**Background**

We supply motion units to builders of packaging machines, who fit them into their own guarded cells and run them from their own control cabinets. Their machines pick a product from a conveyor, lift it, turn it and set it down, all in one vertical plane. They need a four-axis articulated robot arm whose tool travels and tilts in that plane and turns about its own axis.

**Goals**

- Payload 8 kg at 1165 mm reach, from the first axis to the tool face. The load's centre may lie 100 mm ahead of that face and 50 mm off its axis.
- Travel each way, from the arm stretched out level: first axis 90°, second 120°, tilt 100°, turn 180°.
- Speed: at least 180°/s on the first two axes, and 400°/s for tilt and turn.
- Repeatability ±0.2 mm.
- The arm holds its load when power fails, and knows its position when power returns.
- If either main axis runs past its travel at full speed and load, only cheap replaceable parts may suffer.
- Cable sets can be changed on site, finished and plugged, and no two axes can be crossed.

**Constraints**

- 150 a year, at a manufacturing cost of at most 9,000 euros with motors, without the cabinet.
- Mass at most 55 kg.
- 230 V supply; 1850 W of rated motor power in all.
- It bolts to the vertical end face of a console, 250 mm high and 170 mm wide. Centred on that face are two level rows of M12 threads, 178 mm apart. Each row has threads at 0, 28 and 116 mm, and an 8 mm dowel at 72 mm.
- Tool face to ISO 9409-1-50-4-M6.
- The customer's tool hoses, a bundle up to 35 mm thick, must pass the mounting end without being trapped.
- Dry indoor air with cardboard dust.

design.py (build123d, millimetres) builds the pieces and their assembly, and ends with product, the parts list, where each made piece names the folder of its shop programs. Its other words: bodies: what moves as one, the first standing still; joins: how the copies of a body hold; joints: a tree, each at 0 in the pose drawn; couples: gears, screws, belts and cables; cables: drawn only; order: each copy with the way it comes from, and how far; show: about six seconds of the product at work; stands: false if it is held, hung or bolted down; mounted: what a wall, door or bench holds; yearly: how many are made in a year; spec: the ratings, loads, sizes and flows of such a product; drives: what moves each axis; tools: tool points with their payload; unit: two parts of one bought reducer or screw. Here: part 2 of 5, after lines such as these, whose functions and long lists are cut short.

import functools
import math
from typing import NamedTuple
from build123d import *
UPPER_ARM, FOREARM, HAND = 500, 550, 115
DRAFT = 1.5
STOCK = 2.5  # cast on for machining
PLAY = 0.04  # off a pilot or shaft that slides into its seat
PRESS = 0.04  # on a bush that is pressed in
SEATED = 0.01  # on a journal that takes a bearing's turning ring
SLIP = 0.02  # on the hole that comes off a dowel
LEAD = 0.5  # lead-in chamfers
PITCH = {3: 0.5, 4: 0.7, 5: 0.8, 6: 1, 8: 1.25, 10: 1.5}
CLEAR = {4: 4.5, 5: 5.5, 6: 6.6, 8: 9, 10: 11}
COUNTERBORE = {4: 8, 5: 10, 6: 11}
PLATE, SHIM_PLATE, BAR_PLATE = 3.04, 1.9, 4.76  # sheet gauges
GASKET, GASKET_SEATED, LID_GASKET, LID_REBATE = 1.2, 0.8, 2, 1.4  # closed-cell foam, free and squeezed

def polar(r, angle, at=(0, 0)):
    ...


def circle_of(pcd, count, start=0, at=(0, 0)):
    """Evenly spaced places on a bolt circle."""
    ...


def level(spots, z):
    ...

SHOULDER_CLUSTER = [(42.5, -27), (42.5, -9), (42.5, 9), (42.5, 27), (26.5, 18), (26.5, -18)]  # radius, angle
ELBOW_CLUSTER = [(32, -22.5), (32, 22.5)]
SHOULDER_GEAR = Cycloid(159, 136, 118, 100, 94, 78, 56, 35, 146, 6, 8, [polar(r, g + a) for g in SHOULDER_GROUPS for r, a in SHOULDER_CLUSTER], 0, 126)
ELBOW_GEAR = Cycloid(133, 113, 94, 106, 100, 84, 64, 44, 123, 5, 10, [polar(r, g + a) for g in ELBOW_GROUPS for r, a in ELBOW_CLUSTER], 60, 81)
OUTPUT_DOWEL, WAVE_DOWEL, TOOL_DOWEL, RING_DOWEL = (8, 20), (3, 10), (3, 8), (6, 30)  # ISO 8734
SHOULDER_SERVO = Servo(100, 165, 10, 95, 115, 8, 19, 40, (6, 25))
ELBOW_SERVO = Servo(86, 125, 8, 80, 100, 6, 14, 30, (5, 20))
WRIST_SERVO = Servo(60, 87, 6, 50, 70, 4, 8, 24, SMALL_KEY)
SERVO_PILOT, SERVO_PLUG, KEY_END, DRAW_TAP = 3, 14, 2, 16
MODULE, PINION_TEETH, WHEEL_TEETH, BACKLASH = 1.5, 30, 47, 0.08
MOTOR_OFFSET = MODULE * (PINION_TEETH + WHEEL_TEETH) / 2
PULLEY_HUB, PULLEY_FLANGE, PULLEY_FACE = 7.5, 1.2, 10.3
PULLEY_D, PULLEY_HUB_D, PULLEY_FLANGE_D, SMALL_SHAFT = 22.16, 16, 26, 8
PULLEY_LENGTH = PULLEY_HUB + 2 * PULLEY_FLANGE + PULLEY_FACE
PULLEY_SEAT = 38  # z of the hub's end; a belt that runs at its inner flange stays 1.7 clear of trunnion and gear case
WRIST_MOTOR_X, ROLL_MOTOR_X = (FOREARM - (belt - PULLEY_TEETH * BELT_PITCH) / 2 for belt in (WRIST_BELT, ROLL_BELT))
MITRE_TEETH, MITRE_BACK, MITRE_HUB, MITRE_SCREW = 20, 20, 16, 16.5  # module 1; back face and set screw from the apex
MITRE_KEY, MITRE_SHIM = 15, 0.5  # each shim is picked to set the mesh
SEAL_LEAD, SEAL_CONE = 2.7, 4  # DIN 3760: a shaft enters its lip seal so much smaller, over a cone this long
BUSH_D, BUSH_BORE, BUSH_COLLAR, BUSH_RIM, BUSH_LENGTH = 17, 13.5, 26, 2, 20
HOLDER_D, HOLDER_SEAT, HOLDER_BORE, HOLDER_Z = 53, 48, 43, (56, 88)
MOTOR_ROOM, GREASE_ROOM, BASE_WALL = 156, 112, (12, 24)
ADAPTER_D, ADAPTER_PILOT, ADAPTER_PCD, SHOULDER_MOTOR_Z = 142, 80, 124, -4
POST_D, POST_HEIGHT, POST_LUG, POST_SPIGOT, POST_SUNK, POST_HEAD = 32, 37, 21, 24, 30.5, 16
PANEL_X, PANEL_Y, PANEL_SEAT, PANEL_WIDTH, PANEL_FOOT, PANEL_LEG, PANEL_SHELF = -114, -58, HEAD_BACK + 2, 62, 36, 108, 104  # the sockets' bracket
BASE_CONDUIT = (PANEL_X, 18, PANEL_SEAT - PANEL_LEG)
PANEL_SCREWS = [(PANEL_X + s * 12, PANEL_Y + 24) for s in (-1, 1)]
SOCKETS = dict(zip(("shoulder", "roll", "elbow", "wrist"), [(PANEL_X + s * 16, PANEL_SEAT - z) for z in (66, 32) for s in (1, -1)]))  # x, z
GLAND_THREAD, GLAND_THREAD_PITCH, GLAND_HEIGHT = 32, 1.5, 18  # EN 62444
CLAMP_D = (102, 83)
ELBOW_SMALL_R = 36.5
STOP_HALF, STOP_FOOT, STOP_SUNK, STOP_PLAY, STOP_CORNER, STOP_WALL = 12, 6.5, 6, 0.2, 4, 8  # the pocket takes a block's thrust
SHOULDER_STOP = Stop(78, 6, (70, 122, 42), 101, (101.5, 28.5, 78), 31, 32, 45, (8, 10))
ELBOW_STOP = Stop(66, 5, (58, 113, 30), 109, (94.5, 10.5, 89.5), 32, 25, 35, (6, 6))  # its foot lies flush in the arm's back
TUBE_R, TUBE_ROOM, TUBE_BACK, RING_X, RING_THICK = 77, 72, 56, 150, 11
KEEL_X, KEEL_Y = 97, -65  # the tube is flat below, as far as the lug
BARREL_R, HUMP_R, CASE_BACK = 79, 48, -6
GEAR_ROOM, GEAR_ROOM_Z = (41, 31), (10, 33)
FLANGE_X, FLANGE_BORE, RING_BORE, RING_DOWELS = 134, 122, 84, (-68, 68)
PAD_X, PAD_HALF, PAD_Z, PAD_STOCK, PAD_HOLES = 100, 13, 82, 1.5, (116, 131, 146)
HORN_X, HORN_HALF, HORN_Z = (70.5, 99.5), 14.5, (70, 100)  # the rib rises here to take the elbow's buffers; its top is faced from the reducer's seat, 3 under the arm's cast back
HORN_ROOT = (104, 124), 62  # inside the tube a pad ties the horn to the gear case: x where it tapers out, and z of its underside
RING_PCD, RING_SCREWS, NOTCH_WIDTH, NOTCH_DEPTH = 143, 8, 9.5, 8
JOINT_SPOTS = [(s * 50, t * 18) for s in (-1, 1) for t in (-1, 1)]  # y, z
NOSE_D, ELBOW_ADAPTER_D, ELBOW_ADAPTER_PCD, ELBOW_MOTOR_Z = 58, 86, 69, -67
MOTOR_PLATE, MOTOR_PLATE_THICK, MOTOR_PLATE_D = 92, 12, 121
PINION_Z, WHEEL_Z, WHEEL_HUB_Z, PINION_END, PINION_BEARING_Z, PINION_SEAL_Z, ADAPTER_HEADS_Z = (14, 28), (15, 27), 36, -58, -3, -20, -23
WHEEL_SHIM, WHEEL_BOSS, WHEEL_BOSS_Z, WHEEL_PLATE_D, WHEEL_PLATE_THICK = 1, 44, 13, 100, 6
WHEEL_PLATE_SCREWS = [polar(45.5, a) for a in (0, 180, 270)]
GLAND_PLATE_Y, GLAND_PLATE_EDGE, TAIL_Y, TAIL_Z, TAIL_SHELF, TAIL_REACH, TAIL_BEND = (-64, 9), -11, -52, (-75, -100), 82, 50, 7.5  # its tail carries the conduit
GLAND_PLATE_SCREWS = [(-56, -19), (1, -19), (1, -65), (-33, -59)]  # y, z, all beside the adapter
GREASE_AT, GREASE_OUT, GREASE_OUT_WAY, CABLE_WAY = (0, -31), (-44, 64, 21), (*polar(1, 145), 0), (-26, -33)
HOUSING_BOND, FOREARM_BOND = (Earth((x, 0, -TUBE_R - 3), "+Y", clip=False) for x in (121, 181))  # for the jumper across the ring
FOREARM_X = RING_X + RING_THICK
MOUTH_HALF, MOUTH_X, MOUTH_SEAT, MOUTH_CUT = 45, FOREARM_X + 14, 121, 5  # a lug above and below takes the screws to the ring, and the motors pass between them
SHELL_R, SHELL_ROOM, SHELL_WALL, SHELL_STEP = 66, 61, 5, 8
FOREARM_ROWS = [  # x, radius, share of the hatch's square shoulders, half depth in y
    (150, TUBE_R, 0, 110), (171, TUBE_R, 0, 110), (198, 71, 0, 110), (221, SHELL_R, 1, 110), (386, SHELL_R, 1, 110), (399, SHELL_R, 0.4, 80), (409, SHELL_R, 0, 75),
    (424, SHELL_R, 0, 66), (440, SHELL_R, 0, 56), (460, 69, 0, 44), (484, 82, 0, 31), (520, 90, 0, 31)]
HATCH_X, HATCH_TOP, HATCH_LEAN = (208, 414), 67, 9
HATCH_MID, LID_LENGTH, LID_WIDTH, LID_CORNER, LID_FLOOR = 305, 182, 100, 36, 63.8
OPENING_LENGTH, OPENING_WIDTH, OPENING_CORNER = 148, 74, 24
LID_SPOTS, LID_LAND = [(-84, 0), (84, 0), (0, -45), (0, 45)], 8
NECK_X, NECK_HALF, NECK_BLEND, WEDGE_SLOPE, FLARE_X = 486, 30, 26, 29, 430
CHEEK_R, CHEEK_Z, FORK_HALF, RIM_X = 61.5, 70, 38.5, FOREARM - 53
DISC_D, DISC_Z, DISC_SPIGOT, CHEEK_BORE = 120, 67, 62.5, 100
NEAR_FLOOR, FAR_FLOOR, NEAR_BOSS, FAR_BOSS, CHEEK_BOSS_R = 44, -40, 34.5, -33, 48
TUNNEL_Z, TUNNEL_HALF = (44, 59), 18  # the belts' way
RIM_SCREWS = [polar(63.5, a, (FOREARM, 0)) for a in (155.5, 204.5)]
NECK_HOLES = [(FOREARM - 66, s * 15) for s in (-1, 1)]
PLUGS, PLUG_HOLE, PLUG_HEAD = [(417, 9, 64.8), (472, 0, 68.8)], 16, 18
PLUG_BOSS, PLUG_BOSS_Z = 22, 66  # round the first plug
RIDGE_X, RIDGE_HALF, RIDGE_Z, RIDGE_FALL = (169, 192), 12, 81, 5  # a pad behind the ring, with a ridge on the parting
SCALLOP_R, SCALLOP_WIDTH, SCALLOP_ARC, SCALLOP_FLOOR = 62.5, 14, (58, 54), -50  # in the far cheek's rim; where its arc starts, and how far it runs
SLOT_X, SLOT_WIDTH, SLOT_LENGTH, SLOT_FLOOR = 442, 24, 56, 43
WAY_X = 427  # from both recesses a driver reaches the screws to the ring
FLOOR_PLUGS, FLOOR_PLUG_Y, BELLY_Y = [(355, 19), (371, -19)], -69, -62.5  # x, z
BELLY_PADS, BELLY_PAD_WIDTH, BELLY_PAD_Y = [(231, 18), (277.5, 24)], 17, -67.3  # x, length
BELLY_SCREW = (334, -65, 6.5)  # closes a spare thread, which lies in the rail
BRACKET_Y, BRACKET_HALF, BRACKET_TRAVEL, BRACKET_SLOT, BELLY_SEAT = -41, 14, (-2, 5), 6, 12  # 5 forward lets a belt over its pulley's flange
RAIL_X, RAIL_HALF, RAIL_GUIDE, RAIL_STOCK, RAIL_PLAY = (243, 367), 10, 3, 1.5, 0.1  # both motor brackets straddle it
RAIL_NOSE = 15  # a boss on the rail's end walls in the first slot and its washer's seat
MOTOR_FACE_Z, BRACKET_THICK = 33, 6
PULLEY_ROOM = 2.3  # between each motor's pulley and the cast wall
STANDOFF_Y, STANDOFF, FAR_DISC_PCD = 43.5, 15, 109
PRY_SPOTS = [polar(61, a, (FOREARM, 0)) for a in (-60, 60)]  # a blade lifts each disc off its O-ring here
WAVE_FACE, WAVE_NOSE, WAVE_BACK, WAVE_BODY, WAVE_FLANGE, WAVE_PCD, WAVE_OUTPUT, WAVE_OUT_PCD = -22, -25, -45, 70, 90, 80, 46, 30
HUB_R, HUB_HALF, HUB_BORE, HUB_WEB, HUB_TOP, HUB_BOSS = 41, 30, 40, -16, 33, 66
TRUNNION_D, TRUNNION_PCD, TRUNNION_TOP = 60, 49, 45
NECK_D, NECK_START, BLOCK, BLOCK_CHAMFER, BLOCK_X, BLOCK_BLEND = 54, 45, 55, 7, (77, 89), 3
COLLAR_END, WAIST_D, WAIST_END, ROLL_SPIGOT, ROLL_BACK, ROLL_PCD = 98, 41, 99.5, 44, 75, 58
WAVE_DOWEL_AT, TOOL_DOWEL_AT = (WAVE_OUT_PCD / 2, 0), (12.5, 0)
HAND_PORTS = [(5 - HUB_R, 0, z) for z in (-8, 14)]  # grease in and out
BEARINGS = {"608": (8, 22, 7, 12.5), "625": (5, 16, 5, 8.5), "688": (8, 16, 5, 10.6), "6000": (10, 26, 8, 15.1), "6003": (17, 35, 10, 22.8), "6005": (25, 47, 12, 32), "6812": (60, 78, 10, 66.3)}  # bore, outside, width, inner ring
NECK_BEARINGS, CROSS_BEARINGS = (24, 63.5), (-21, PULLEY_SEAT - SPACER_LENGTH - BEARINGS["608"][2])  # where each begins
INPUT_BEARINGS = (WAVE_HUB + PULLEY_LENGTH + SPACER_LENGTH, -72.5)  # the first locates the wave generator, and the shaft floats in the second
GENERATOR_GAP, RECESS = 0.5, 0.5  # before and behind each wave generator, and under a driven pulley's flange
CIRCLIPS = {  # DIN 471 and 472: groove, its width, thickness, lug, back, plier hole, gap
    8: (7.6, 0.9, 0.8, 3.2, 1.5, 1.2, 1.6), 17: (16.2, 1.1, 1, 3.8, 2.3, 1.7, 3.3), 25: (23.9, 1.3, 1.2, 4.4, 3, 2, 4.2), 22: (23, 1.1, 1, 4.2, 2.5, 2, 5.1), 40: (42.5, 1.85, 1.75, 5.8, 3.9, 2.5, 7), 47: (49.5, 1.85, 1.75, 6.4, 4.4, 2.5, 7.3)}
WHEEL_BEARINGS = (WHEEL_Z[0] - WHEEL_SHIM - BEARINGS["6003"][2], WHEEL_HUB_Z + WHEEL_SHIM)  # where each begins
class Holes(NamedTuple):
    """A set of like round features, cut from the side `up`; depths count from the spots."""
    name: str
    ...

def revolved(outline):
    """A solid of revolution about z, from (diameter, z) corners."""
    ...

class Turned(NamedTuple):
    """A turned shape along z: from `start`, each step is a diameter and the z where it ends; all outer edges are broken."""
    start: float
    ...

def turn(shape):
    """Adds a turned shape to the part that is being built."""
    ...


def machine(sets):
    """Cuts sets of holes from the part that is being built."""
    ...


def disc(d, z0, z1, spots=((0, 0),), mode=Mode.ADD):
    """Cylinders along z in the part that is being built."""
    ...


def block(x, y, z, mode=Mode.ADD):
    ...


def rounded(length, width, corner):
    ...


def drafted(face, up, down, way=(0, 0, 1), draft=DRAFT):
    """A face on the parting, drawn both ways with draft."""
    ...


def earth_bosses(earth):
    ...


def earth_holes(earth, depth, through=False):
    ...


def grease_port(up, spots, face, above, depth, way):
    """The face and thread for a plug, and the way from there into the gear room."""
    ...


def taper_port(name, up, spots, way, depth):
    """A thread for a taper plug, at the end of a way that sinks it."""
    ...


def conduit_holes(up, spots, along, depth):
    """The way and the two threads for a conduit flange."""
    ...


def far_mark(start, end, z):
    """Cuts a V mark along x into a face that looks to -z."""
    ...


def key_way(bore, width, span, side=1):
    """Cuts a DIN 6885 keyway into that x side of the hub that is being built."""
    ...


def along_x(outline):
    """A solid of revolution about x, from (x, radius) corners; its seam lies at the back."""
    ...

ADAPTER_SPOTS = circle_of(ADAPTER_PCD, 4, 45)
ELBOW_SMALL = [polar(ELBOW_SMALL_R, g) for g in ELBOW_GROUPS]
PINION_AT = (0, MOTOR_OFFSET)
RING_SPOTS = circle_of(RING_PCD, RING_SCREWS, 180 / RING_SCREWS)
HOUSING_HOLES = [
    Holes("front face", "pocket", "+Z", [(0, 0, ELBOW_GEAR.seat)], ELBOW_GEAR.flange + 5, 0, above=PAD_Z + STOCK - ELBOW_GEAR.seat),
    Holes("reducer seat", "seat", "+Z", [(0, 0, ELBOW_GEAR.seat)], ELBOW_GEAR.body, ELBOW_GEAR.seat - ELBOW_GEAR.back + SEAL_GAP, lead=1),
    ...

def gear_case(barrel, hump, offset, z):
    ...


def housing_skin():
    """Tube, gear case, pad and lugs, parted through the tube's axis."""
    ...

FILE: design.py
def housing_rooms(reach=0):
    """Two cores: the gear room, with prints through both seats, and the tube's room, with prints at the ring and the cable opening."""
    with BuildPart() as gears:
        extrude(gear_case(*GEAR_ROOM, MOTOR_OFFSET, GEAR_ROOM_Z[0]), GEAR_ROOM_Z[1] - GEAR_ROOM_Z[0], dir=(0, 0, 1))
        fillet(gears.edges().filter_by(Plane.XY), 3)
        add(revolved([(0, GEAR_ROOM_Z[0]), (WHEEL_BOSS + 4, GEAR_ROOM_Z[0]), (WHEEL_BOSS, WHEEL_BOSS_Z), (0, WHEEL_BOSS_Z)]), mode=Mode.SUBTRACT)
        disc(2 * GEAR_ROOM[0] - 4, GEAR_ROOM_Z[1] - 5, ELBOW_GEAR.back)
        disc(WHEEL_PLATE_D - 2 * STOCK, WHEEL_BEARINGS[1] + STOCK, ELBOW_GEAR.back + 3)
        disc(ELBOW_GEAR.body - 2 * STOCK, ELBOW_GEAR.back + 2, PAD_Z + STOCK + reach)
        disc(NOSE_D - 2 * STOCK, CASE_BACK - STOCK - reach, GEAR_ROOM_Z[0] + 4, [PINION_AT])
    with BuildPart() as room:
        add(along_x([(TUBE_BACK + 8, TUBE_ROOM - 3), (TUBE_BACK + 11, TUBE_ROOM), (FLANGE_X - STOCK, TUBE_ROOM), (FLANGE_X - STOCK, FLANGE_BORE / 2 - STOCK), (RING_X + STOCK + 2 + reach, FLANGE_BORE / 2 - STOCK)]))
        block((0, KEEL_X + 13), (-100, KEEL_Y + 6), (-100, 100), Mode.SUBTRACT)
        disc(ELBOW_GEAR.flange + 17, WHEEL_BEARINGS[1] - 2, TUBE_R, mode=Mode.SUBTRACT)  # leaves a wall round the reducer's flange
        with BuildSketch(Plane.XZ):
            (start, end), z = HORN_ROOT
            Polygon((TUBE_BACK, z), (start, z), (end, TUBE_ROOM + 1), (TUBE_BACK, TUBE_ROOM + 1), align=None)
        extrude(amount=TUBE_R, both=True, mode=Mode.SUBTRACT)
        with BuildSketch(Plane.YZ.offset(TUBE_BACK - STOCK - 2 - reach)):
            with Locations(CABLE_WAY):
                Circle(GLAND_THREAD / 2 + 3)
        extrude(amount=20 + reach)
    return gears.part, room.part


def make_elbow_housing():
    with BuildPart() as housing:
        add(housing_skin())
        add(housing_rooms(1), mode=Mode.SUBTRACT)
        block((PAD_X, RING_X + 10), (-PAD_HALF - 3, PAD_HALF + 3), (PAD_Z, PAD_Z + 10), Mode.SUBTRACT)  # zeroing pad
        block(HORN_X, (-HORN_HALF, HORN_HALF), (HORN_Z[1], HORN_Z[1] + 10), Mode.SUBTRACT)  # top of the horn
        block((TUBE_BACK - 10, TUBE_BACK), (-90, 90), (-90, CASE_BACK - STOCK - 1), Mode.SUBTRACT)  # seat of the gland plate
        machine(HOUSING_HOLES)
    return housing.part


# ---- Forearm
WRIST_AT = (FOREARM, 0)
SLOT_SPOTS = [x + s * BRACKET_HALF for x in (WRIST_MOTOR_X, ROLL_MOTOR_X) for s in (-1, 1)]
FAR_DISC_SPOTS = circle_of(FAR_DISC_PCD, 6, 30)
LUG_MARK = (FOREARM + DISC_D / 2 - 0.5, FOREARM + CHEEK_R + 4, -DISC_Z)
BELLY_SLOTS = [x + sum(BRACKET_TRAVEL) / 2 for x in SLOT_SPOTS]
WAY_SPOTS = [(WAY_X, y, z) for y, z in JOINT_SPOTS]
FOREARM_HOLES = [
    Holes("ring face", "pocket", "-X", [(FOREARM_X, 0, 0)], 2 * TUBE_R + 6, 0, above=STOCK + 3),
    Holes("ring dowels", "ream", "-X", [(FOREARM_X, 0, z) for z in RING_DOWELS], RING_DOWEL[0] + SLIP, 11),
    Holes("ring screws", "drill", "-X", [(FOREARM_X, y, z) for y, z in JOINT_SPOTS], CLEAR[6], MOUTH_X - FOREARM_X + STOCK + 0.5, True),
    *taper_port("driver's ports", "+X", WAY_SPOTS, 36, 8),
    Holes("cover screws", "tap", "+Y", [(HATCH_MID + x, LID_FLOOR, z) for x, z in LID_SPOTS], 4, 8.5),
    *earth_holes(FOREARM_BOND, 10),
    Holes("floor plug faces", "pocket", "-Y", [(x, FLOOR_PLUG_Y, z) for x, z in FLOOR_PLUGS], 24, 0, above=3),
    Holes("floor plugs", "tap", "-Y", [(x, FLOOR_PLUG_Y, z) for x, z in FLOOR_PLUGS], 12, 16, True, fine=1.5),
    Holes("belly screw face", "pocket", "-Y", [BELLY_SCREW], 8, 0, above=1.5),
    Holes("belly screw", "tap", "-Y", [BELLY_SCREW], 4, 9.5),
    *[h for up, s in (("+Z", 1), ("-Z", -1)) for h in (
        Holes("disc recess", "pocket", up, [(FOREARM, 0, s * CHEEK_Z)], DISC_D + 0.4, CHEEK_Z - DISC_Z),
        Holes("pry notches", "pocket", up, level(PRY_SPOTS, s * DISC_Z), 10, 1.5),
        Holes("disc seat", "seat", up, [(FOREARM, 0, s * DISC_Z)], CHEEK_BORE, DISC_Z - (NEAR_FLOOR if s > 0 else -FAR_FLOOR), lead=LEAD))],
    Holes("bearing seat", "seat", "+Z", level([WRIST_AT], NEAR_FLOOR), BEARINGS["6812"][1], NEAR_FLOOR - NEAR_BOSS + 1, True, lead=LEAD),
    Holes("standoffs", "tap", "+Z", [(FOREARM, s * STANDOFF_Y, NEAR_FLOOR) for s in (-1, 1)], 4, NEAR_FLOOR - NEAR_BOSS + 0.5, True),
    Holes("rim screws", "tap", "+Z", level(RIM_SCREWS, CHEEK_Z), 4, 9),
    Holes("accessory threads", "tap", "+Z", level(NECK_HOLES, CHEEK_Z), 4, 6),
    Holes("plug recesses", "pocket", "+Z", PLUGS, PLUG_HEAD + 0.4, 0, above=2),
    Holes("plug holes", "ream", "+Z", PLUGS, PLUG_HOLE, 11, True),
    Holes("wrist gear seat", "seat", "+Z", level([WRIST_AT], FAR_BOSS), WAVE_BODY, FAR_BOSS - FAR_FLOOR + 3, True),
    Holes("wrist gear seat", "lead-in", "-Z", level([WRIST_AT], FAR_FLOOR), WAVE_BODY, 1, True, lead=LEAD),
    Holes("wrist gear screws", "tap", "-Z", level(circle_of(WAVE_PCD, 6, 30, WRIST_AT), FAR_FLOOR), 4, FAR_BOSS - FAR_FLOOR + 0.5, True),
    Holes("far disc screws", "tap", "-Z", [(FOREARM + x, y, -DISC_Z) for x, y in FAR_DISC_SPOTS], 4, 9),
]


def forearm_section(x, wall):
    """The outline across the forearm: a circle, squared off above for the hatch, flattened by the wedge and the cheeks, with all corners blended."""
    def row(at):
        first, second = next((a, b) for a, b in zip(FOREARM_ROWS, FOREARM_ROWS[1:]) if at <= b[0])
        return [a + (b - a) * (at - first[0]) / (second[0] - first[0]) for a, b in zip(first[1:], second[1:])]

    def blended(*limits):
        return sum(limit ** 36 for limit in limits) ** (-1 / 36)

    r, share, depth = (sum(values) / 5 for values in zip(*[row(x + step) for step in (-4, -2, 0, 2, 4)]))
    r, depth, top = r - wall, depth - 1.6 * wall, HATCH_TOP + STOCK - 2.6 * wall
    width, lean = CHEEK_Z + STOCK - 2 * wall + max(0, r + wall + 8 - CHEEK_Z) * (x < FLARE_X) * 9, math.radians(HATCH_LEAN)
    points = []
    for k in range(56):
        angle = math.atan2(min(depth / r, 1) * math.sin((k - 22) * math.tau / 56), math.cos((k - 22) * math.tau / 56))
        across, up = abs(math.cos(angle)), math.sin(angle)
        square = blended((across * math.cos(lean) + up * math.sin(lean)) / r, up / top) if up > math.sin(lean) else r
        reach = blended(1 / (r + share * (square - r)), abs(up) / depth, (across + abs(up) * math.tan(math.radians(DRAFT))) / width)
        points.append(Vector(x, reach * up, reach * math.cos(angle)))
    return Wire([Edge.make_spline(points, periodic=True, parameters=list(range(57)))])

def forearm_body(start, end, wall=0):
    count = round((end - start) / SHELL_STEP)
    return Solid.make_loft([forearm_section(start + (end - start) * k / count, wall) for k in range(count + 1)])


@functools.cache
def forearm_skin():
    """Cone, tube, hatch, wedge and fork, parted in the plane of the wrist axis."""
    start, stock = FOREARM_X - STOCK, CHEEK_Z + STOCK - 0.6
    with BuildPart() as fork:
        with BuildSketch() as outline:
            Polygon((NECK_X - 14, 0), (NECK_X - 14, -NECK_HALF + 2), (FOREARM, -NECK_HALF + 2), (FOREARM, NECK_HALF - 2), (NECK_X - 14, NECK_HALF - 2), align=None)
            with Locations(WRIST_AT):
                Circle(CHEEK_R)
            fillet([v for v in outline.vertices() if abs(math.dist((v.X, v.Y), WRIST_AT) - CHEEK_R) < 0.01 and v.X < FOREARM], NECK_BLEND)
        extrude(amount=stock + 1, both=True)
    with BuildPart() as pad:
        with BuildSketch(Plane.XZ, mode=Mode.PRIVATE) as section:
            Polygon((RIDGE_X[0] - 2, SHELL_R), (RIDGE_X[0], RIDGE_Z), (RIDGE_X[1], RIDGE_Z), (RIDGE_X[1] + 2, SHELL_R), align=None)
        add(drafted(section.sketch, RIDGE_HALF, RIDGE_HALF, (0, 1, 0), RIDGE_FALL))
        fillet([e for e in pad.edges() if abs(e.tangent_at().Z) > 0.9 and abs(e.center().Y) > 1], 3)
    with BuildPart() as skin:
        add(forearm_body(start - 3, NECK_X + 10))
        with BuildSketch(Plane.XY.offset(-90)):  # the ring's face leans for draft
            Polygon((start - 1, 0), (start + 1, 90), (start - 9, 90), (start - 9, -90), (start + 1, -90), align=None)
        extrude(amount=180, mode=Mode.SUBTRACT)
        add(fork.part)
        with BuildSketch(Plane.YZ.offset(FLARE_X)):  # and so do the cheeks' faces
            Rectangle(140, 2 * TUBE_R)
            Polygon((0, stock), (-70, stock - 1.4), (-70, 1.4 - stock), (0, -stock), (70, 1.4 - stock), (70, stock - 1.4), align=None, mode=Mode.SUBTRACT)
        extrude(amount=FOREARM + 80 - FLARE_X, mode=Mode.SUBTRACT)
        add(pad.part)
        fillet(skin.edges(Select.NEW), 2)
        with Locations(Pos(*PLUGS[0][:2], PLUG_BOSS_Z) * Rot(-DRAFT, 0, 0)):
            add(revolved([(0, 0), (PLUG_BOSS, 0), (PLUG_BOSS + 8, -7), (0, -7)]))
        add(earth_bosses(FOREARM_BOND))
        add(drafted(Plane.XZ * Pos(FOREARM + CHEEK_R - 3, -61) * rounded(10, 16, 1.5), 5, 5, (0, 1, 0), 3))  # zeroing lug
        for x, length in BELLY_PADS:
            add(drafted(Plane.XZ.offset(SHELL_R - 2) * Pos(x, 0) * rounded(length + 1, BELLY_PAD_WIDTH + 1, 8), 2 - SHELL_R - BELLY_PAD_Y, 0, (0, -1, 0), 10))
        for x, z in FLOOR_PLUGS:
            add(Plane((x, FLOOR_PLUG_Y + 13, z), z_dir=(0, -1, 0)) * revolved([(0, 0), (23, 0), (19, 14.5), (0, 14.5)]))
        for s in (-1, 1):
            for z in (-19, 19):  # shallow panels each side of a rib
                face = Plane((NECK_X - 15, s * (NECK_HALF + 15 * math.tan(math.radians(WEDGE_SLOPE))), z), x_dir=(0, 0, 1), z_dir=(*polar(1, s * (90 - WEDGE_SLOPE)), 0))
                add(drafted(face.offset(2) * rounded(34, 26, 9), 0, 5, face.z_dir, 40), mode=Mode.SUBTRACT)
    return skin.part


def fork_core(reach=0):
    """The gap between the cheeks, round their two bosses."""
    with BuildPart() as gap:
        block((NECK_X, FOREARM + 70 + reach), (-70 - reach, 70 + reach), (-FORK_HALF, FORK_HALF))
        fillet(gap.edges().filter_by(Axis.Y).group_by(Axis.X)[0], 5)
        with Locations(WRIST_AT):
            add(revolved([(2 * CHEEK_R - 18, -FORK_HALF), (2 * CHEEK_R + 10, -FORK_HALF - 14), (2 * CHEEK_R + 10, -FORK_HALF)]) & Solid.make_box(140, 160, 40, Plane((-25, -80, -65))))  # the far cheek is bevelled
            for boss, s in ((NEAR_BOSS, 1), (FAR_BOSS, -1)):
                add(revolved([(0, boss), (2 * CHEEK_BOSS_R, boss), (2 * CHEEK_BOSS_R + 8, s * FORK_HALF), (0, s * FORK_HALF)]), mode=Mode.SUBTRACT)
        with BuildSketch(Plane.XY.offset(SCALLOP_FLOOR)):
            with BuildLine(mode=Mode.PRIVATE):
                middle = CenterArc(WRIST_AT, SCALLOP_R, *SCALLOP_ARC)
            SlotArc(middle, SCALLOP_WIDTH)
        extrude(amount=1 - FORK_HALF - SCALLOP_FLOOR)
    return gap.part


@functools.cache
def forearm_core(reach=0):
    """The motors' room, both belt tunnels and both cheeks' rooms, with prints at the ring, the hatch and the discs."""
    with BuildPart() as core:
        add(forearm_body(FOREARM_X + 27, NECK_X - 6, SHELL_WALL))
        add(along_x([(FOREARM_X - STOCK - 2 - reach, SHELL_ROOM), (FOREARM_X + 22, SHELL_ROOM), (FOREARM_X + 30, SHELL_ROOM + 3)]))
        for s in (-1, 1):  # the lugs in the mouth, and the metal round the recesses in the wedge
            block((RING_X - 10, MOUTH_X + STOCK), (s * MOUTH_HALF, s * TUBE_R), (-TUBE_R, TUBE_R), Mode.SUBTRACT)
            extrude(Plane.XZ.offset(s * (SHELL_WALL - SLOT_FLOOR)) * Pos(SLOT_X + 1.5, 0) * rounded(SLOT_WIDTH + 23, SLOT_LENGTH + 12, 8), -s * 30, mode=Mode.SUBTRACT)
        for x, z in LID_SPOTS:
            add(Plane((HATCH_MID + x, HATCH_TOP, z), z_dir=(0, -1, 0)) * revolved([(0, 0), (14, 0), (14, 18), (0, 18)]), mode=Mode.SUBTRACT)
        rail = Plane.XZ.offset(-BRACKET_Y - RAIL_STOCK) * Pos(sum(RAIL_X) / 2, 0) * rounded(RAIL_X[1] - RAIL_X[0], 2 * (RAIL_HALF + RAIL_STOCK), 4)
        add(drafted(rail, 24, 0, (0, -1, 0), -DRAFT), mode=Mode.SUBTRACT)
        nose = Plane((SLOT_SPOTS[0] + BRACKET_TRAVEL[0], BRACKET_Y + RAIL_STOCK, 0), z_dir=(0, -1, 0))
        add(nose * revolved([(0, 0), (RAIL_NOSE, 0), (RAIL_NOSE + 2, 24), (0, 24)]), mode=Mode.SUBTRACT)
        with BuildSketch(Plane.XZ.offset(-45)):
            with Locations((HATCH_MID, 0)):
                RectangleRounded(OPENING_LENGTH, OPENING_WIDTH, OPENING_CORNER)
        extrude(amount=45 - HATCH_TOP - reach)
        for x, s in ((WRIST_MOTOR_X, -1), (ROLL_MOTOR_X, 1)):
            with BuildSketch(Plane.XY.offset(s * PULLEY_SEAT)):
                SlotCenterPoint((x + sum(BRACKET_TRAVEL) / 2, 0), (x + BRACKET_TRAVEL[1], 0), PULLEY_FLANGE_D + 2 * PULLEY_ROOM)
            extrude(amount=s * (PULLEY_LENGTH + PULLEY_ROOM))
        for s, floor, bore in ((1, NEAR_FLOOR, BEARINGS["6812"][1]), (-1, -FAR_FLOOR, WAVE_BODY)):
            with BuildSketch(Plane.YZ.offset(FLARE_X + 10)):
                with Locations((0, s * (sum(TUNNEL_Z) / 2))):
                    RectangleRounded(2 * TUNNEL_HALF, TUNNEL_Z[1] - TUNNEL_Z[0], 3)
            extrude(amount=FOREARM - FLARE_X - 40)
            disc(CHEEK_BORE - 2 * STOCK, s * (floor + 2), s * (CHEEK_Z + STOCK + reach), [WRIST_AT])
            disc(bore - 2 * STOCK, s * 30, s * (floor + 3), [WRIST_AT])
    return core.part


def lid_seal(play=0):
    """The rebate for the hatch's gasket: it passes inside the four lands that the cover is screwed down on."""
    with BuildSketch(mode=Mode.PRIVATE) as outline:
        RectangleRounded(LID_LENGTH + 1 - 2 * play, LID_WIDTH + 1 - 2 * play, LID_CORNER + 0.5 - play)
        for x, z in LID_SPOTS:
            with Locations(Pos(x, z) * Rot(0, 0, math.degrees(math.atan2(z, x))) * Pos(10, 0)):
                SlotCenterToCenter(20, LID_LAND + 2 * play, mode=Mode.SUBTRACT)
        fillet([v for v in outline.vertices() if 5 < min(math.dist((v.X, v.Y), spot) for spot in LID_SPOTS) < 10], 4 - play)
    return outline.sketch


def make_forearm():
    with BuildPart() as forearm:
        add(forearm_skin())
        add([forearm_core(1), fork_core()], mode=Mode.SUBTRACT)
        for s in (-1, 1):
            block((FLARE_X, FOREARM + 70), (-70, 70), (s * CHEEK_Z, s * (CHEEK_Z + 10)), Mode.SUBTRACT)
            block((RIM_X, FOREARM + 70), (-70, 70), (s * DISC_Z, s * (CHEEK_Z + 10)), Mode.SUBTRACT)
        block(HATCH_X, (HATCH_TOP, HATCH_TOP + 10), (-70, 70), Mode.SUBTRACT)
        with BuildSketch(Plane.XZ.offset(-LID_FLOOR)):  # recess for the cover
            with Locations((HATCH_MID, 0)):
                RectangleRounded(LID_LENGTH + 1, LID_WIDTH + 1, LID_CORNER + 0.5)
        extrude(amount=-5, mode=Mode.SUBTRACT)
        extrude(Plane.XZ.offset(-LID_FLOOR) * Pos(HATCH_MID, 0) * lid_seal(), LID_REBATE, dir=(0, -1, 0), mode=Mode.SUBTRACT)
        for s in (-1, 1):
            with BuildSketch(Plane.XZ.offset(-s * SLOT_FLOOR)):  # recess in the wedge
                with Locations((SLOT_X, 0)):
                    SlotOverall(SLOT_LENGTH, SLOT_WIDTH, rotation=90)
            extrude(amount=-s * 40, mode=Mode.SUBTRACT)
            block((RAIL_X[0] - 5, RAIL_X[1] + 5), (BRACKET_Y - RAIL_GUIDE - 1, 0), (s * RAIL_HALF, s * 2 * RAIL_HALF), Mode.SUBTRACT)  # the rail's sides
        block((RAIL_X[0] - 5, RAIL_X[1] + 5), (BRACKET_Y, 0), (-RAIL_HALF, RAIL_HALF), Mode.SUBTRACT)
        for width, y in ((BRACKET_SLOT, BRACKET_Y), (BELLY_SEAT, BELLY_Y)):  # slots that tension the belts, and seats for their washers
            with BuildSketch(Plane.XZ.offset(-y)):
                with Locations(*[(x, 0) for x in BELLY_SLOTS]):
                    SlotCenterToCenter(BRACKET_TRAVEL[1] - BRACKET_TRAVEL[0], width)
            extrude(amount=30, mode=Mode.SUBTRACT)
        add(along_x([(MOUTH_X, MOUTH_SEAT / 2), (MOUTH_X + MOUTH_CUT, MOUTH_SEAT / 2)]), mode=Mode.SUBTRACT)  # seats the heads behind the lugs
        far_mark(*LUG_MARK)
        machine(FOREARM_HOLES)
    return forearm.part


# ---- Turned pieces of the base
BUSH = Turned(-BUSH_LENGTH, [(BUSH_D + PRESS, 0), (BUSH_COLLAR, BUSH_RIM)], [(BUSH_BORE, BUSH_RIM)], edge=0.3)  # for M12
HOSE_HOLDER = Turned(HOLDER_Z[0], [(HOLDER_SEAT + 2 * PRESS, HOLDER_Z[0] + 12), (HOLDER_D, HOLDER_Z[1])], [(HOLDER_BORE, HOLDER_Z[1])], edge=1)
POST_TOP = SHOULDER_GEAR.seat + POST_HEIGHT
STOP_POST = Turned(SHOULDER_GEAR.seat - POST_SUNK + 0.5, [(POST_SPIGOT - PLAY, SHOULDER_GEAR.seat), (POST_D, POST_TOP)], [(CLEAR[10], POST_TOP - POST_HEAD), (17, POST_TOP)])
SHOULDER_SEAL_Z, SHOULDER_RING_Z, NOSE_RING_Z, DISC_RING_Z = 14, 17, 2.5, 64.6


def ring_groove(bore, z, cord):
    """The groove for an O-ring that seals in that bore, squeezed by a fifth."""
    width = {1.5: 2, 2: 2.65}[cord]
    return bore - 1.6 * cord, z - width / 2, z + width / 2, False


def circlip_groove(size, z, way):
    """The groove for a circlip that bears on z and lies toward `way` from there."""
    root, width = CIRCLIPS[size][:2]
    return root, *sorted((z, z + way * width)), root > size


SHOULDER_ADAPTER = Turned(SHOULDER_MOTOR_Z, [(ADAPTER_D, BASE_WALL[0]), (ADAPTER_PILOT - PLAY, BASE_WALL[1] - 2)],
                          [(SHOULDER_SERVO.pilot, SHOULDER_MOTOR_Z + SERVO_PILOT + 0.5), (36, SHOULDER_SEAL_Z), (47, BASE_WALL[1] - 2)], [ring_groove(ADAPTER_PILOT, SHOULDER_RING_Z, 2)])
SHOULDER_ADAPTER_HOLES = [
    Holes("motor screws", "tap", "-Z", level(circle_of(SHOULDER_SERVO.pcd, 4), SHOULDER_MOTOR_Z), 8, BASE_WALL[0] - SHOULDER_MOTOR_Z, True),
    Holes("base screws", "drill", "-Z", level(ADAPTER_SPOTS, SHOULDER_MOTOR_Z), CLEAR[6], BASE_WALL[0] - SHOULDER_MOTOR_Z, True),
    Holes("screw heads", "counterbore", "-Z", level(ADAPTER_SPOTS, SHOULDER_MOTOR_Z), COUNTERBORE[6], 7),
]


def make_foot_bush():
    with BuildPart() as bush:
        turn(BUSH)
    return bush.part


def make_hose_holder():
    with BuildPart() as holder:
        turn(HOSE_HOLDER)
    return holder.part


def make_stop_post():
    """Its deep spigot takes a buffer's thrust and, with the clamped shoulder, the tipping."""
    with BuildPart() as post:
        turn(STOP_POST)
    return post.part


def make_shoulder_adapter():
    with BuildPart() as adapter:
        turn(SHOULDER_ADAPTER)
        machine(SHOULDER_ADAPTER_HOLES)
    return adapter.part


SOCKET_HOLE, SOCKET_GATE, PANEL_WAY = 20.3, 12, 11  # M20; a finished cable slips in from the edge
PANEL_CONDUIT_HOLES = conduit_holes("-Z", [BASE_CONDUIT], "+X", BAR_PLATE)


def make_socket_bracket():
    """A bent channel behind the base, with the four sockets in its web and the conduit on its shelf."""
    t, back = BAR_PLATE, BASE_CONDUIT[2]
    with BuildPart() as bracket:
        with BuildSketch(Plane.YZ.offset(PANEL_X - PANEL_WIDTH / 2)) as section:
            with Locations((PANEL_Y, PANEL_SEAT)):
                Polygon((0, 0), (0, -PANEL_LEG), (PANEL_SHELF, -PANEL_LEG), (PANEL_SHELF, t - PANEL_LEG), (t, t - PANEL_LEG), (t, -t), (PANEL_FOOT, -t), (PANEL_FOOT, 0), align=None)
            for inset, radius in ((0, 2 * t), (t, t)):
                fillet([section.vertices().sort_by_distance((PANEL_Y + inset, z, 0))[0] for z in (PANEL_SEAT - inset, back + inset)], radius)
        extrude(amount=PANEL_WIDTH)
        machine([Holes("screws", "drill", "+Z", level(PANEL_SCREWS, PANEL_SEAT), CLEAR[6], t, True), Holes("ways to the screws", "drill", "-Z", level(PANEL_SCREWS, back), PANEL_WAY, t, True),
                 Holes("sockets", "drill", "-Y", [(x, PANEL_Y, z) for x, z in SOCKETS.values()], SOCKET_HOLE, t, True), *PANEL_CONDUIT_HOLES])
        for x, z in SOCKETS.values():
            block((x, x + math.copysign(PANEL_WIDTH, x - PANEL_X)), (PANEL_Y, PANEL_Y + t), (z - SOCKET_GATE / 2, z + SOCKET_GATE / 2), Mode.SUBTRACT)
    return bracket.part


# ---- Plates and blocks on the upper arm
SHOULDER_WASHER_RIM, ELBOW_WASHER_WIDTH = 7.5, 18.5


def make_shoulder_clamp_plate():
    with BuildPart() as plate:
        with BuildSketch():
            Circle(CLAMP_D[0] / 2)
            with Locations(*SHOULDER_GEAR.out_spots):
                Circle(8.4 / 2, mode=Mode.SUBTRACT)
        extrude(amount=PLATE)
    return plate.part


def make_elbow_clamp_plate():
    with BuildPart() as plate:
        with BuildSketch():
            Circle(CLAMP_D[1] / 2)
            with Locations(*ELBOW_GEAR.out_spots):
                Circle(10.5 / 2, mode=Mode.SUBTRACT)
            with Locations(*ELBOW_SMALL):
                Circle(5.3 / 2, mode=Mode.SUBTRACT)
        extrude(amount=PLATE)
    return plate.part


def make_shoulder_washer_plate():
    """One washer for a group of six screws."""
    spots = [polar(r, a) for r, a in SHOULDER_CLUSTER]
    with BuildPart() as plate:
        with BuildSketch():
            Polygon(*spots, align=None)
            offset(amount=SHOULDER_WASHER_RIM)
            with Locations(*spots):
                Circle(8.4 / 2, mode=Mode.SUBTRACT)
        extrude(amount=SHIM_PLATE)
    return plate.part


def make_elbow_washer_plate():
    """One washer for two screws, held by a small one between them."""
    (r, first), (_, last) = ELBOW_CLUSTER
    with BuildPart() as plate:
        with BuildSketch():
            with BuildLine(mode=Mode.PRIVATE):
                middle = CenterArc((0, 0), r, first, last - first)
            SlotArc(middle, ELBOW_WASHER_WIDTH)
            with Locations(polar(r, first), polar(r, last)):
                Circle(10.5 / 2, mode=Mode.SUBTRACT)
            with Locations((ELBOW_SMALL_R, 0)):
                Circle(5.3 / 2, mode=Mode.SUBTRACT)
        extrude(amount=SHIM_PLATE)
    return plate.part


def buffer_seat(stop, s):
    """The middle of the buffer's seat on that side, and the way that it points."""
    x, y, z = stop.buffer
    return (x, s * y, z), (*polar(1, s * (90 + stop.lean)), 0)


def stop_holes(stop):
    studs = [Holes("buffer", "tap", way, [spot], stop.stud[0], stop.stud[1] + 1.5 * PITCH[stop.stud[0]]) for spot, way in (buffer_seat(stop, s) for s in (-1, 1))]
    return [Holes("arm screws", "tap", "-Z", [(stop.screws, s * STOP_HALF, stop.seat - STOP_FOOT) for s in (-1, 1)], 6, STOP_FOOT, True), *studs]


def stop_outlines(stop):
    """The foot, the finger, and the z of the finger's end."""
    (start, end, half), (x, y, z), slope = stop.foot, stop.buffer, math.tan(math.radians(stop.lean))
    half -= STOP_PLAY / 2
    tip = end - STOP_CORNER - 1
    side = [polar(-stop.d / 2 - 1, stop.lean, (x, y)), (tip, y + (tip - x) * slope)]
    with BuildSketch(mode=Mode.PRIVATE) as finger:
        Polygon(*[(x, -y) for x, y in side], *side[::-1], align=None)
    return Pos((start + end) / 2, 0) * rounded(end - start - STOP_PLAY, 2 * half, STOP_CORNER), finger.sketch, z - stop.d / 2


def stop_block(stop):
    foot, finger, bottom = stop_outlines(stop)
    with BuildPart() as part:
        extrude(Pos(0, 0, stop.seat) * foot, STOP_FOOT, dir=(0, 0, -1))
        extrude(Pos(0, 0, stop.seat) * finger, stop.seat - bottom, dir=(0, 0, -1))
        machine(stop_holes(stop))
    return part.part


def make_stop_block():
    """Its buffers meet the posts on the base."""
    return stop_block(SHOULDER_STOP)


def make_elbow_stop_block():
    """Its buffers meet the horn of the elbow housing."""
    return stop_block(ELBOW_STOP)


# ---- The elbow's first stage
PINION_BEARING_TOP = PINION_BEARING_Z + BEARINGS["6005"][2]
PINION_JOURNAL, PINION_SCREW_Z, WHEEL_BORE, GEAR_HUB = BEARINGS["6005"][0], -48, 17, 30
ELBOW_ADAPTER = Turned(ELBOW_MOTOR_Z, [(MOTOR_PLATE_D, ELBOW_MOTOR_Z + MOTOR_PLATE_THICK), (ELBOW_ADAPTER_D, CASE_BACK), (NOSE_D - PLAY, PINION_Z[0] - 1)],
                       [(ELBOW_SERVO.pilot, ELBOW_MOTOR_Z + SERVO_PILOT + 0.5), (44, PINION_SEAL_Z - 6), (40, PINION_SEAL_Z + 7), (38, PINION_BEARING_Z), (BEARINGS["6005"][1], PINION_Z[0] - 1)],
                       [ring_groove(NOSE_D, NOSE_RING_Z, 2), circlip_groove(47, PINION_BEARING_TOP, 1), circlip_groove(40, PINION_SEAL_Z, -1)])
ELBOW_ADAPTER_HOLES = [
    Holes("motor screws", "tap", "-Z", level(circle_of(ELBOW_SERVO.pcd, 4, 45), ELBOW_MOTOR_Z), 6, MOTOR_PLATE_THICK, True),
    Holes("screw heads", "counterbore", "-Z", level(circle_of(ELBOW_ADAPTER_PCD, 4, 45), ELBOW_ADAPTER.inside[0][1]), 9.5, ADAPTER_HEADS_Z - ELBOW_ADAPTER.inside[0][1]),
    Holes("housing screws", "drill", "+Z", level(circle_of(ELBOW_ADAPTER_PCD, 4, 45), CASE_BACK), CLEAR[5], CASE_BACK - ADAPTER_HEADS_Z, True),
    Holes("way to the set screw", "drill", "-X", [(-ELBOW_ADAPTER_D / 2, 0, PINION_SCREW_Z)], 6, 23, True),
]
PINION_HUB, PINION_LAND = PINION_JOURNAL - SEAL_LEAD, PINION_SEAL_Z - 2  # the hub with its cross holes passes under the seal's lip
PINION = Turned(PINION_END, [(PINION_HUB, PINION_LAND), (PINION_JOURNAL - PLAY, PINION_BEARING_Z - LEAD), (PINION_JOURNAL + SEATED, PINION_BEARING_TOP), (GEAR_HUB, PINION_Z[0]), (MODULE * (PINION_TEETH + 2), PINION_Z[1])],
                [(ELBOW_SERVO.shaft, ELBOW_MOTOR_Z + ELBOW_SERVO.reach + 4), (0, PINION_Z[1])], [circlip_groove(PINION_JOURNAL, PINION_BEARING_Z, -1)], cones={PINION_LAND: SEAL_CONE})
WHEEL = Turned(WHEEL_Z[0], [(MODULE * (WHEEL_TEETH + 2), WHEEL_Z[1]), (GEAR_HUB, WHEEL_HUB_Z)], [(WHEEL_BORE, WHEEL_HUB_Z)])
KEY_WIDTH, KEY_LENGTH = ELBOW_SERVO.key
PINION_KEYWAY_END = ELBOW_MOTOR_Z + ELBOW_SERVO.reach - 1
PINION_HOLES = [
    Holes("chip room of the keyway", "drill", "+X", [(PINION_HUB / 2, 0, PINION_KEYWAY_END)], 6.5, PINION_HUB / 2 - 3, True),
    Holes("set screw", "tap", "-X", [(-PINION_HUB / 2, 0, PINION_SCREW_Z)], 4, PINION_HUB / 2 - 5, True),
]
WHEEL_TOP, WHEEL_PLATE_TOP = WHEEL_BEARINGS[1] + BEARINGS["6003"][2], WHEEL_BEARINGS[1] + WHEEL_PLATE_THICK
WHEEL_PLATE = Turned(WHEEL_BEARINGS[1], [(WHEEL_PLATE_D - PLAY, WHEEL_PLATE_TOP), (WHEEL_BOSS, WHEEL_TOP + 1.5)], [(BEARINGS["6003"][1], WHEEL_TOP), (30, WHEEL_TOP + 1.5)], edge=0.3)
WHEEL_PLATE_HOLES = [
    Holes("housing screws", "drill", "+Z", level(WHEEL_PLATE_SCREWS, WHEEL_PLATE_TOP), CLEAR[4], WHEEL_PLATE_THICK, True),
    Holes("grease ways", "drill", "+Z", level(circle_of(64, 6, 30), WHEEL_PLATE_TOP), 14, WHEEL_PLATE_THICK, True),
]


def make_wheel_bearing_plate():
    """Holds the front bearing of the elbow's wheel, under the reducer."""
    with BuildPart() as plate:
        turn(WHEEL_PLATE)
        machine(WHEEL_PLATE_HOLES)
    return plate.part


def make_elbow_adapter():
    with BuildPart() as adapter:
        turn(ELBOW_ADAPTER)
        block((-MOTOR_PLATE / 2, MOTOR_PLATE / 2), (-MOTOR_PLATE / 2, MOTOR_PLATE / 2), (ELBOW_ADAPTER.start, ELBOW_ADAPTER.end), Mode.INTERSECT)
        machine(ELBOW_ADAPTER_HOLES)
    return adapter.part


def half_tooth(radius, module, teeth, backlash):
    """Half the angle that a 20 degree involute tooth fills at that radius."""
    pitch, pressure = module * teeth / 2, math.radians(20)
    here = math.acos(min(pitch * math.cos(pressure) / radius, 1))
    return math.degrees((math.pi * module / 2 - backlash) / (2 * pitch) + math.tan(pressure) - pressure - math.tan(here) + here)


def cut_teeth(teeth, span):
    """Cuts involute gaps into the part that is being built; a tooth stands on +x."""
    pitch, step = MODULE * teeth / 2, 180 / teeth
    radii = [pitch + MODULE * depth for depth in (-0.95, -0.6, -0.2, 0.3, 0.7, 1.1)]
    flank = [(r, half_tooth(r, MODULE, teeth, BACKLASH) - step) for r in radii]
    root = pitch - 1.25 * MODULE
    with BuildSketch(mode=Mode.PRIVATE) as gap:
        with BuildLine():
            sides = [Spline(*[polar(r, s * a) for r, a in flank]) for s in (1, -1)]
            Line(sides[0] @ 1, sides[1] @ 1)
            Polyline(sides[0] @ 0, polar(root, flank[0][1] * 0.6), polar(root, -flank[0][1] * 0.6), sides[1] @ 0)
        make_face()
    extrude([Pos(0, 0, span[0]) * Rot(0, 0, step * (2 * k + 1)) * gap.face() for k in range(teeth)], span[1] - span[0], dir=(0, 0, 1), mode=Mode.SUBTRACT)


def make_elbow_pinion():
    with BuildPart() as pinion:
        turn(PINION)
        cut_teeth(PINION_TEETH, PINION_Z)
        key_way(ELBOW_SERVO.shaft, KEY_WIDTH, (PINION.start, PINION_KEYWAY_END))
        machine(PINION_HOLES)
    return pinion.part


def make_elbow_wheel():
    with BuildPart() as wheel:
        turn(WHEEL)
        cut_teeth(WHEEL_TEETH, WHEEL_Z)
        key_way(WHEEL_BORE, KEY_WIDTH, (WHEEL.start, WHEEL.end))
    return wheel.part


TAIL_CONDUIT = ((TAIL_Y + GLAND_PLATE_Y[1]) / 2, TAIL_Z[1], -TAIL_REACH)
TAIL_CONDUIT_HOLES = conduit_holes("-Y", [TAIL_CONDUIT], "+Z", BAR_PLATE)


def gland_plate_outline(end):
    """Seen along the forearm: x is its y, and y its z."""
    left, right = GLAND_PLATE_Y
    with BuildSketch(mode=Mode.PRIVATE) as outline:
        Polygon((right, GLAND_PLATE_EDGE), (left, GLAND_PLATE_EDGE), (left, TAIL_Z[0] + 30), (TAIL_Y, TAIL_Z[0]), (TAIL_Y, end), (right, end), align=None)
        fillet(outline.vertices().group_by(Axis.Y)[-1], 4)
    return outline.sketch


def make_gland_plate():
    """Its tail runs back beside the elbow motor, and holds the conduit near the elbow's axis."""
    t, r, back = BAR_PLATE, TAIL_BEND, TAIL_Z[1]
    with BuildPart() as plate:
        extrude(gland_plate_outline(back + r + t), t)
        with BuildSketch(Plane.YZ.offset(TAIL_Y)) as shelf:
            with Locations((back + r + t, -r)):
                Circle(r + t)
                Circle(r, mode=Mode.SUBTRACT)
                Rectangle(r + t, r + t, align=(Align.MAX, Align.MIN), mode=Mode.INTERSECT)
            with Locations((back, -r)):
                Rectangle(t, TAIL_SHELF - r, align=(Align.MIN, Align.MAX))
        extrude(shelf.sketch, GLAND_PLATE_Y[1] - TAIL_Y, dir=(1, 0, 0))
        disc(CLEAR[4], 0, t, GLAND_PLATE_SCREWS, Mode.SUBTRACT)
        disc(GLAND_THREAD, 0, t, [CABLE_WAY], Mode.SUBTRACT)
        machine(TAIL_CONDUIT_HOLES)
    return plate.part


def make_gland_plate_gasket():
    """A washer lies in each screw's hole, and limits the squeeze."""
    with BuildPart() as gasket:
        extrude(gland_plate_outline(-TUBE_R - 1), GASKET)
        disc(2 * TUBE_R - 2, 0, GASKET, mode=Mode.INTERSECT)
        disc(9.4, 0, GASKET, GLAND_PLATE_SCREWS, Mode.SUBTRACT)
        disc(GLAND_THREAD + 3, 0, GASKET, [CABLE_WAY], Mode.SUBTRACT)
    return gasket.part


# ---- Pieces of the forearm
RING_PLAY = 0.14  # its seat is milled; two dowels place housing, ring and forearm

RING = Turned(RING_X - 4, [(FLANGE_BORE - RING_PLAY, RING_X), (2 * TUBE_R, FOREARM_X)], [(RING_BORE, FOREARM_X)])
RING_HOLES = [
    Holes("housing screws", "drill", "+Z", level(RING_SPOTS, FOREARM_X), CLEAR[5], RING_THICK, True),
    Holes("forearm screws", "tap", "+Z", [(z, y, FOREARM_X) for y, z in JOINT_SPOTS], 6, FOREARM_X - RING.start, True),
    Holes("dowels", "ream", "+Z", [(z, 0, FOREARM_X) for z in RING_DOWELS], RING_DOWEL[0] - PRESS / 2, RING_THICK, True),
]


def make_forearm_ring():
    """Drawn along z; the heads of its eight screws lie in notches in the rim."""
    with BuildPart() as ring:
        turn(RING)
        with BuildSketch(Plane.XY.offset(FOREARM_X)):
            with PolarLocations(RING_PCD / 2 + NOTCH_WIDTH / 2, RING_SCREWS, 180 / RING_SCREWS):
                SlotCenterToCenter(NOTCH_WIDTH, NOTCH_WIDTH)
        extrude(amount=-NOTCH_DEPTH, mode=Mode.SUBTRACT)
        machine(RING_HOLES)
    return ring.part


def make_hatch_cover():
    with BuildPart() as cover:
        extrude(rounded(LID_LENGTH, LID_WIDTH, LID_CORNER), PLATE)
        disc(CLEAR[4], 0, PLATE, LID_SPOTS, Mode.SUBTRACT)
    return cover.part


def make_hatch_gasket():
    with BuildPart() as gasket:
        extrude(lid_seal(0.3), LID_GASKET)
        extrude(rounded(OPENING_LENGTH, OPENING_WIDTH - 1, OPENING_CORNER), LID_GASKET, mode=Mode.SUBTRACT)
    return gasket.part


BRACKET_TOP, BRACKET_FOOT, BRACKET_TOE, BRACKET_SOLE = MOTOR_FACE_Z + BRACKET_THICK, 10, -14, BRACKET_Y - RAIL_GUIDE
GROOVE_HALF = RAIL_HALF + RAIL_PLAY / 2
BRACKET_HOLES = [
    Holes("motor seat", "seat", "+Z", [(0, 0, BRACKET_TOP)], WRIST_SERVO.pilot, BRACKET_THICK, True),
    Holes("motor screws", "tap", "+Z", level(circle_of(WRIST_SERVO.pcd, 4, 45), BRACKET_TOP), 4, BRACKET_THICK, True),
    Holes("foot screws", "tap", "-Y", [(s * BRACKET_HALF, BRACKET_Y, 0) for s in (-1, 1)], 5, BRACKET_FOOT, True),
]


def make_motor_bracket():
    """Drawn round the motor's axis; its groove keeps it square on the forearm's rail while a spring balance draws the belt to tension."""
    half = WRIST_SERVO.frame / 2
    with BuildPart() as bracket:
        block((-half, half), (BRACKET_SOLE, half), (MOTOR_FACE_Z, BRACKET_TOP))
        block((-half, half), (BRACKET_SOLE, BRACKET_Y + BRACKET_FOOT), (BRACKET_TOE, BRACKET_TOP))
        block((-half, half), (BRACKET_SOLE, BRACKET_Y), (-GROOVE_HALF, GROOVE_HALF), Mode.SUBTRACT)
        machine(BRACKET_HOLES)
    return bracket.part


BRIDGE_Z, BRIDGE_WIDTH, BRIDGE_THICK, BRIDGE_BOSS, BRIDGE_HEIGHT = NEAR_FLOOR + STANDOFF, 11.5, 3, 10, 7
DISC_MARK_PCD = 22
NEAR_DISC = Turned(DISC_SPIGOT, [(CHEEK_BORE - PLAY, DISC_Z), (DISC_D, CHEEK_Z)], [(BRIDGE_BOSS + 2, BRIDGE_Z + BRIDGE_HEIGHT), (0, CHEEK_Z)], [ring_groove(CHEEK_BORE, DISC_RING_Z, 1.5)], 0.4)
FAR_SEAT = -INPUT_BEARINGS[1]
FAR_BOSS_D, FAR_BOSS_Z = 30, FAR_SEAT + 3.5  # holds the outer bearing of the wrist's pulley
FAR_DISC = Turned(DISC_SPIGOT, [*NEAR_DISC.outside, (FAR_BOSS_D, FAR_BOSS_Z)],
                  [(CHEEK_BORE - 8, DISC_Z - 2), (PULLEY_HUB_D + 4, FAR_SEAT - BEARINGS["688"][2]), (BEARINGS["688"][1] - SEATED, FAR_SEAT), (13, FAR_SEAT + 1), (0, FAR_BOSS_Z)], NEAR_DISC.grooves, 0.4)
SINK_M4 = 9.1  # ISO 10642
NEAR_DISC_HOLES = [
    Holes("screw", "drill", "+Z", [(0, 0, CHEEK_Z)], CLEAR[5], CHEEK_Z - BRIDGE_Z - BRIDGE_HEIGHT, True),
    Holes("pin holes", "drill", "+Z", level(circle_of(DISC_MARK_PCD, 4), CHEEK_Z), 2.5, 4),
]
FAR_DISC_HOLES = [
    Holes("screws", "drill", "+Z", level(FAR_DISC_SPOTS, CHEEK_Z), CLEAR[4], CHEEK_Z - DISC_Z, True),
    Holes("screw heads", "countersink", "+Z", level(FAR_DISC_SPOTS, CHEEK_Z), SINK_M4, 0),
]
BRIDGE_SPOTS = [(0, s * STANDOFF_Y) for s in (-1, 1)]
BRIDGE_HOLES = [
    Holes("standoff screws", "drill", "+Z", level(BRIDGE_SPOTS, BRIDGE_THICK), CLEAR[4], BRIDGE_THICK, True),
    Holes("screw heads", "countersink", "+Z", level(BRIDGE_SPOTS, BRIDGE_THICK), SINK_M4, 0),
    Holes("disc screw", "tap", "+Z", [(0, 0, BRIDGE_HEIGHT)], 5, BRIDGE_HEIGHT, True),
]


def make_near_disc():
    with BuildPart() as cover:
        turn(NEAR_DISC)
        machine(NEAR_DISC_HOLES)
    return cover.part


def make_far_disc():
    with BuildPart() as cover:
        turn(FAR_DISC)
        machine(FAR_DISC_HOLES)
    return cover.part


def make_disc_bridge():
    """Spans the roll pulley, and takes the near disc's middle screw."""
    with BuildPart() as bridge:
        with BuildSketch():
            SlotCenterToCenter(2 * STANDOFF_Y, BRIDGE_WIDTH, rotation=90)
        extrude(amount=BRIDGE_THICK)
        disc(BRIDGE_BOSS, 0, BRIDGE_HEIGHT)
        machine(BRIDGE_HOLES)
    return bridge.part


# ---- Hand
HAND_BLEND, HAND_RECESS, NECK_BORE = 10, 74, 22.5
HAND_MARK = (BLOCK_X[0] + 2, BLOCK_X[1] + 2, -BLOCK / 2)
WAVE_OUT_SPOTS, TRUNNION_SPOTS, ROLL_SPOTS = circle_of(WAVE_OUT_PCD, 8, 22.5), circle_of(TRUNNION_PCD, 6, 30), circle_of(ROLL_PCD, 4, 45)
HAND_HOLES = [
    Holes("trunnion seat", "seat", "+Z", [(0, 0, HUB_TOP)], HUB_BORE, HUB_TOP - HUB_WEB, lead=LEAD),
    Holes("bearing seat", "seat", "+Z", [(0, 0, HUB_WEB)], BEARINGS["625"][1] - SEATED, BEARINGS["625"][2], lead=0.3),
    Holes("trunnion screws", "tap", "+Z", level(TRUNNION_SPOTS, HUB_TOP), 4, 10),
    Holes("way for the gear's nose", "pocket", "-Z", [(0, 0, -HUB_HALF)], HAND_RECESS, HUB_HALF + WAVE_NOSE + 1),
    Holes("gear seat", "seat", "-Z", [(0, 0, WAVE_NOSE + 1)], WAVE_OUTPUT, WAVE_FACE - WAVE_NOSE - 1, lead=LEAD),
    Holes("shaft clearance", "drill", "-Z", [(0, 0, WAVE_FACE)], 14, HUB_WEB - WAVE_FACE, True),
    Holes("gear screws", "drill", "-Z", level(WAVE_OUT_SPOTS, WAVE_FACE), CLEAR[4], HUB_WEB - WAVE_FACE, True),
    Holes("gear dowel", "ream", "-Z", level([WAVE_DOWEL_AT], WAVE_FACE), WAVE_DOWEL[0] - PRESS / 2, HUB_WEB - WAVE_FACE, True),
    *grease_port("-X", HAND_PORTS, 16, 6, 10, HUB_R - HUB_BORE / 2 - 4),
    Holes("way for the mitre gear", "drill", "+X", [(BLOCK_X[1], 0, 0)], NECK_BORE, BLOCK_X[1] - 15, True),
    Holes("roll gear seat", "seat", "+X", [(BLOCK_X[1], 0, 0)], ROLL_SPIGOT, BLOCK_X[1] - ROLL_BACK + 0.2, lead=LEAD),
    Holes("bearing seats", "seat", "+X", [(ROLL_BACK - 0.2, 0, 0)], BEARINGS["6000"][1], ROLL_BACK - 0.2 - NECK_BEARINGS[0], lead=LEAD),
    Holes("roll gear screws", "tap", "+X", [(BLOCK_X[1], y, z) for y, z in ROLL_SPOTS], 4, 8.6),
]


def block_outline():
    """The square of the hand's end and of the roll gear's flange."""
    with BuildSketch(mode=Mode.PRIVATE) as outline:
        Rectangle(BLOCK, BLOCK)
        chamfer(outline.vertices(), BLOCK_CHAMFER)
    return outline.sketch


def hub_outline():
    with BuildSketch(mode=Mode.PRIVATE) as outline:
        Circle(HUB_R)
        Rectangle(BLOCK_X[1], BLOCK, align=(Align.MIN, Align.CENTER))
        fillet(outline.vertices().filter_by_position(Axis.X, 1, HUB_R), HAND_BLEND)
    return outline.sketch


def make_hand():
    with BuildPart() as neck:
        add(along_x([(NECK_START, NECK_D / 2), (BLOCK_X[0], NECK_D / 2), (BLOCK_X[0], HUB_R), (BLOCK_X[1], HUB_R)]))
        fillet(neck.edges().filter_by(GeomType.CIRCLE).group_by(SortBy.RADIUS)[0].sort_by(Axis.X)[-1], BLOCK_BLEND)
        extrude(Plane.YZ * block_outline(), BLOCK_X[1], mode=Mode.INTERSECT)
    with BuildPart() as hand:
        extrude(Pos(0, 0, -HUB_HALF) * hub_outline(), 2 * HUB_HALF)
        disc(HUB_BOSS, HUB_HALF, HUB_TOP)
        block((NECK_START, BLOCK_X[1]), (-HUB_R, HUB_R), (-HUB_R, HUB_R), Mode.SUBTRACT)
        add(neck.part)
        machine(HAND_HOLES)
        far_mark(*HAND_MARK)
    return hand.part


CROSS_TOP = CROSS_BEARINGS[1] + BEARINGS["608"][2]
PULLEY_SCREW_Z, TRUNNION_HEADS = PULLEY_SEAT + PULLEY_HUB / 2, 4.5
TRUNNION = Turned(HUB_TOP - 8, [(HUB_BORE - PLAY, HUB_TOP), (TRUNNION_D + 2 * SEATED, HUB_TOP + BEARINGS["6812"][2]), (TRUNNION_D + 5, TRUNNION_TOP)],
                  [(BEARINGS["608"][1], CROSS_TOP), (PULLEY_HUB_D + 3, TRUNNION_TOP - 2 * RECESS), (PULLEY_FLANGE_D + 4, TRUNNION_TOP)], [circlip_groove(22, CROSS_BEARINGS[1], -1)], 0.4)
TRUNNION_HOLES = [
    Holes("hand screws", "drill", "+Z", level(TRUNNION_SPOTS, TRUNNION_TOP), CLEAR[4], TRUNNION_TOP - HUB_TOP, True),
    Holes("screw heads", "counterbore", "+Z", level(TRUNNION_SPOTS, TRUNNION_TOP), COUNTERBORE[4], TRUNNION_HEADS),
    Holes("way to the set screws", "drill", "+X", [(TRUNNION_D / 2, 0, PULLEY_SCREW_Z - 0.25)], 2.9, TRUNNION_D / 2 - 8, True),
]
TAIL_FLOAT = 0.5  # the cross shaft floats in its tail bearing, and a shoulder this far off keeps that bearing in its seat
CROSS_SHAFT = Turned(CROSS_BEARINGS[0], [(BEARINGS["625"][0] - PLAY / 2, HUB_WEB + TAIL_FLOAT), (SMALL_SHAFT - PLAY / 2, MITRE_BACK + MITRE_SHIM), (10.5, CROSS_BEARINGS[1]), (SMALL_SHAFT + SEATED / 2, CROSS_TOP),
                                         (SMALL_SHAFT - PLAY / 2, PULLEY_SEAT + PULLEY_LENGTH)], edge=0.3)
NECK_JOURNAL, NECK_WIDTH = BEARINGS["6000"][0], BEARINGS["6000"][2]
GENERATOR_SEAT, GENERATOR_WEB = 86, 2  # a screw draws the roll's wave generator onto the neck shaft's end
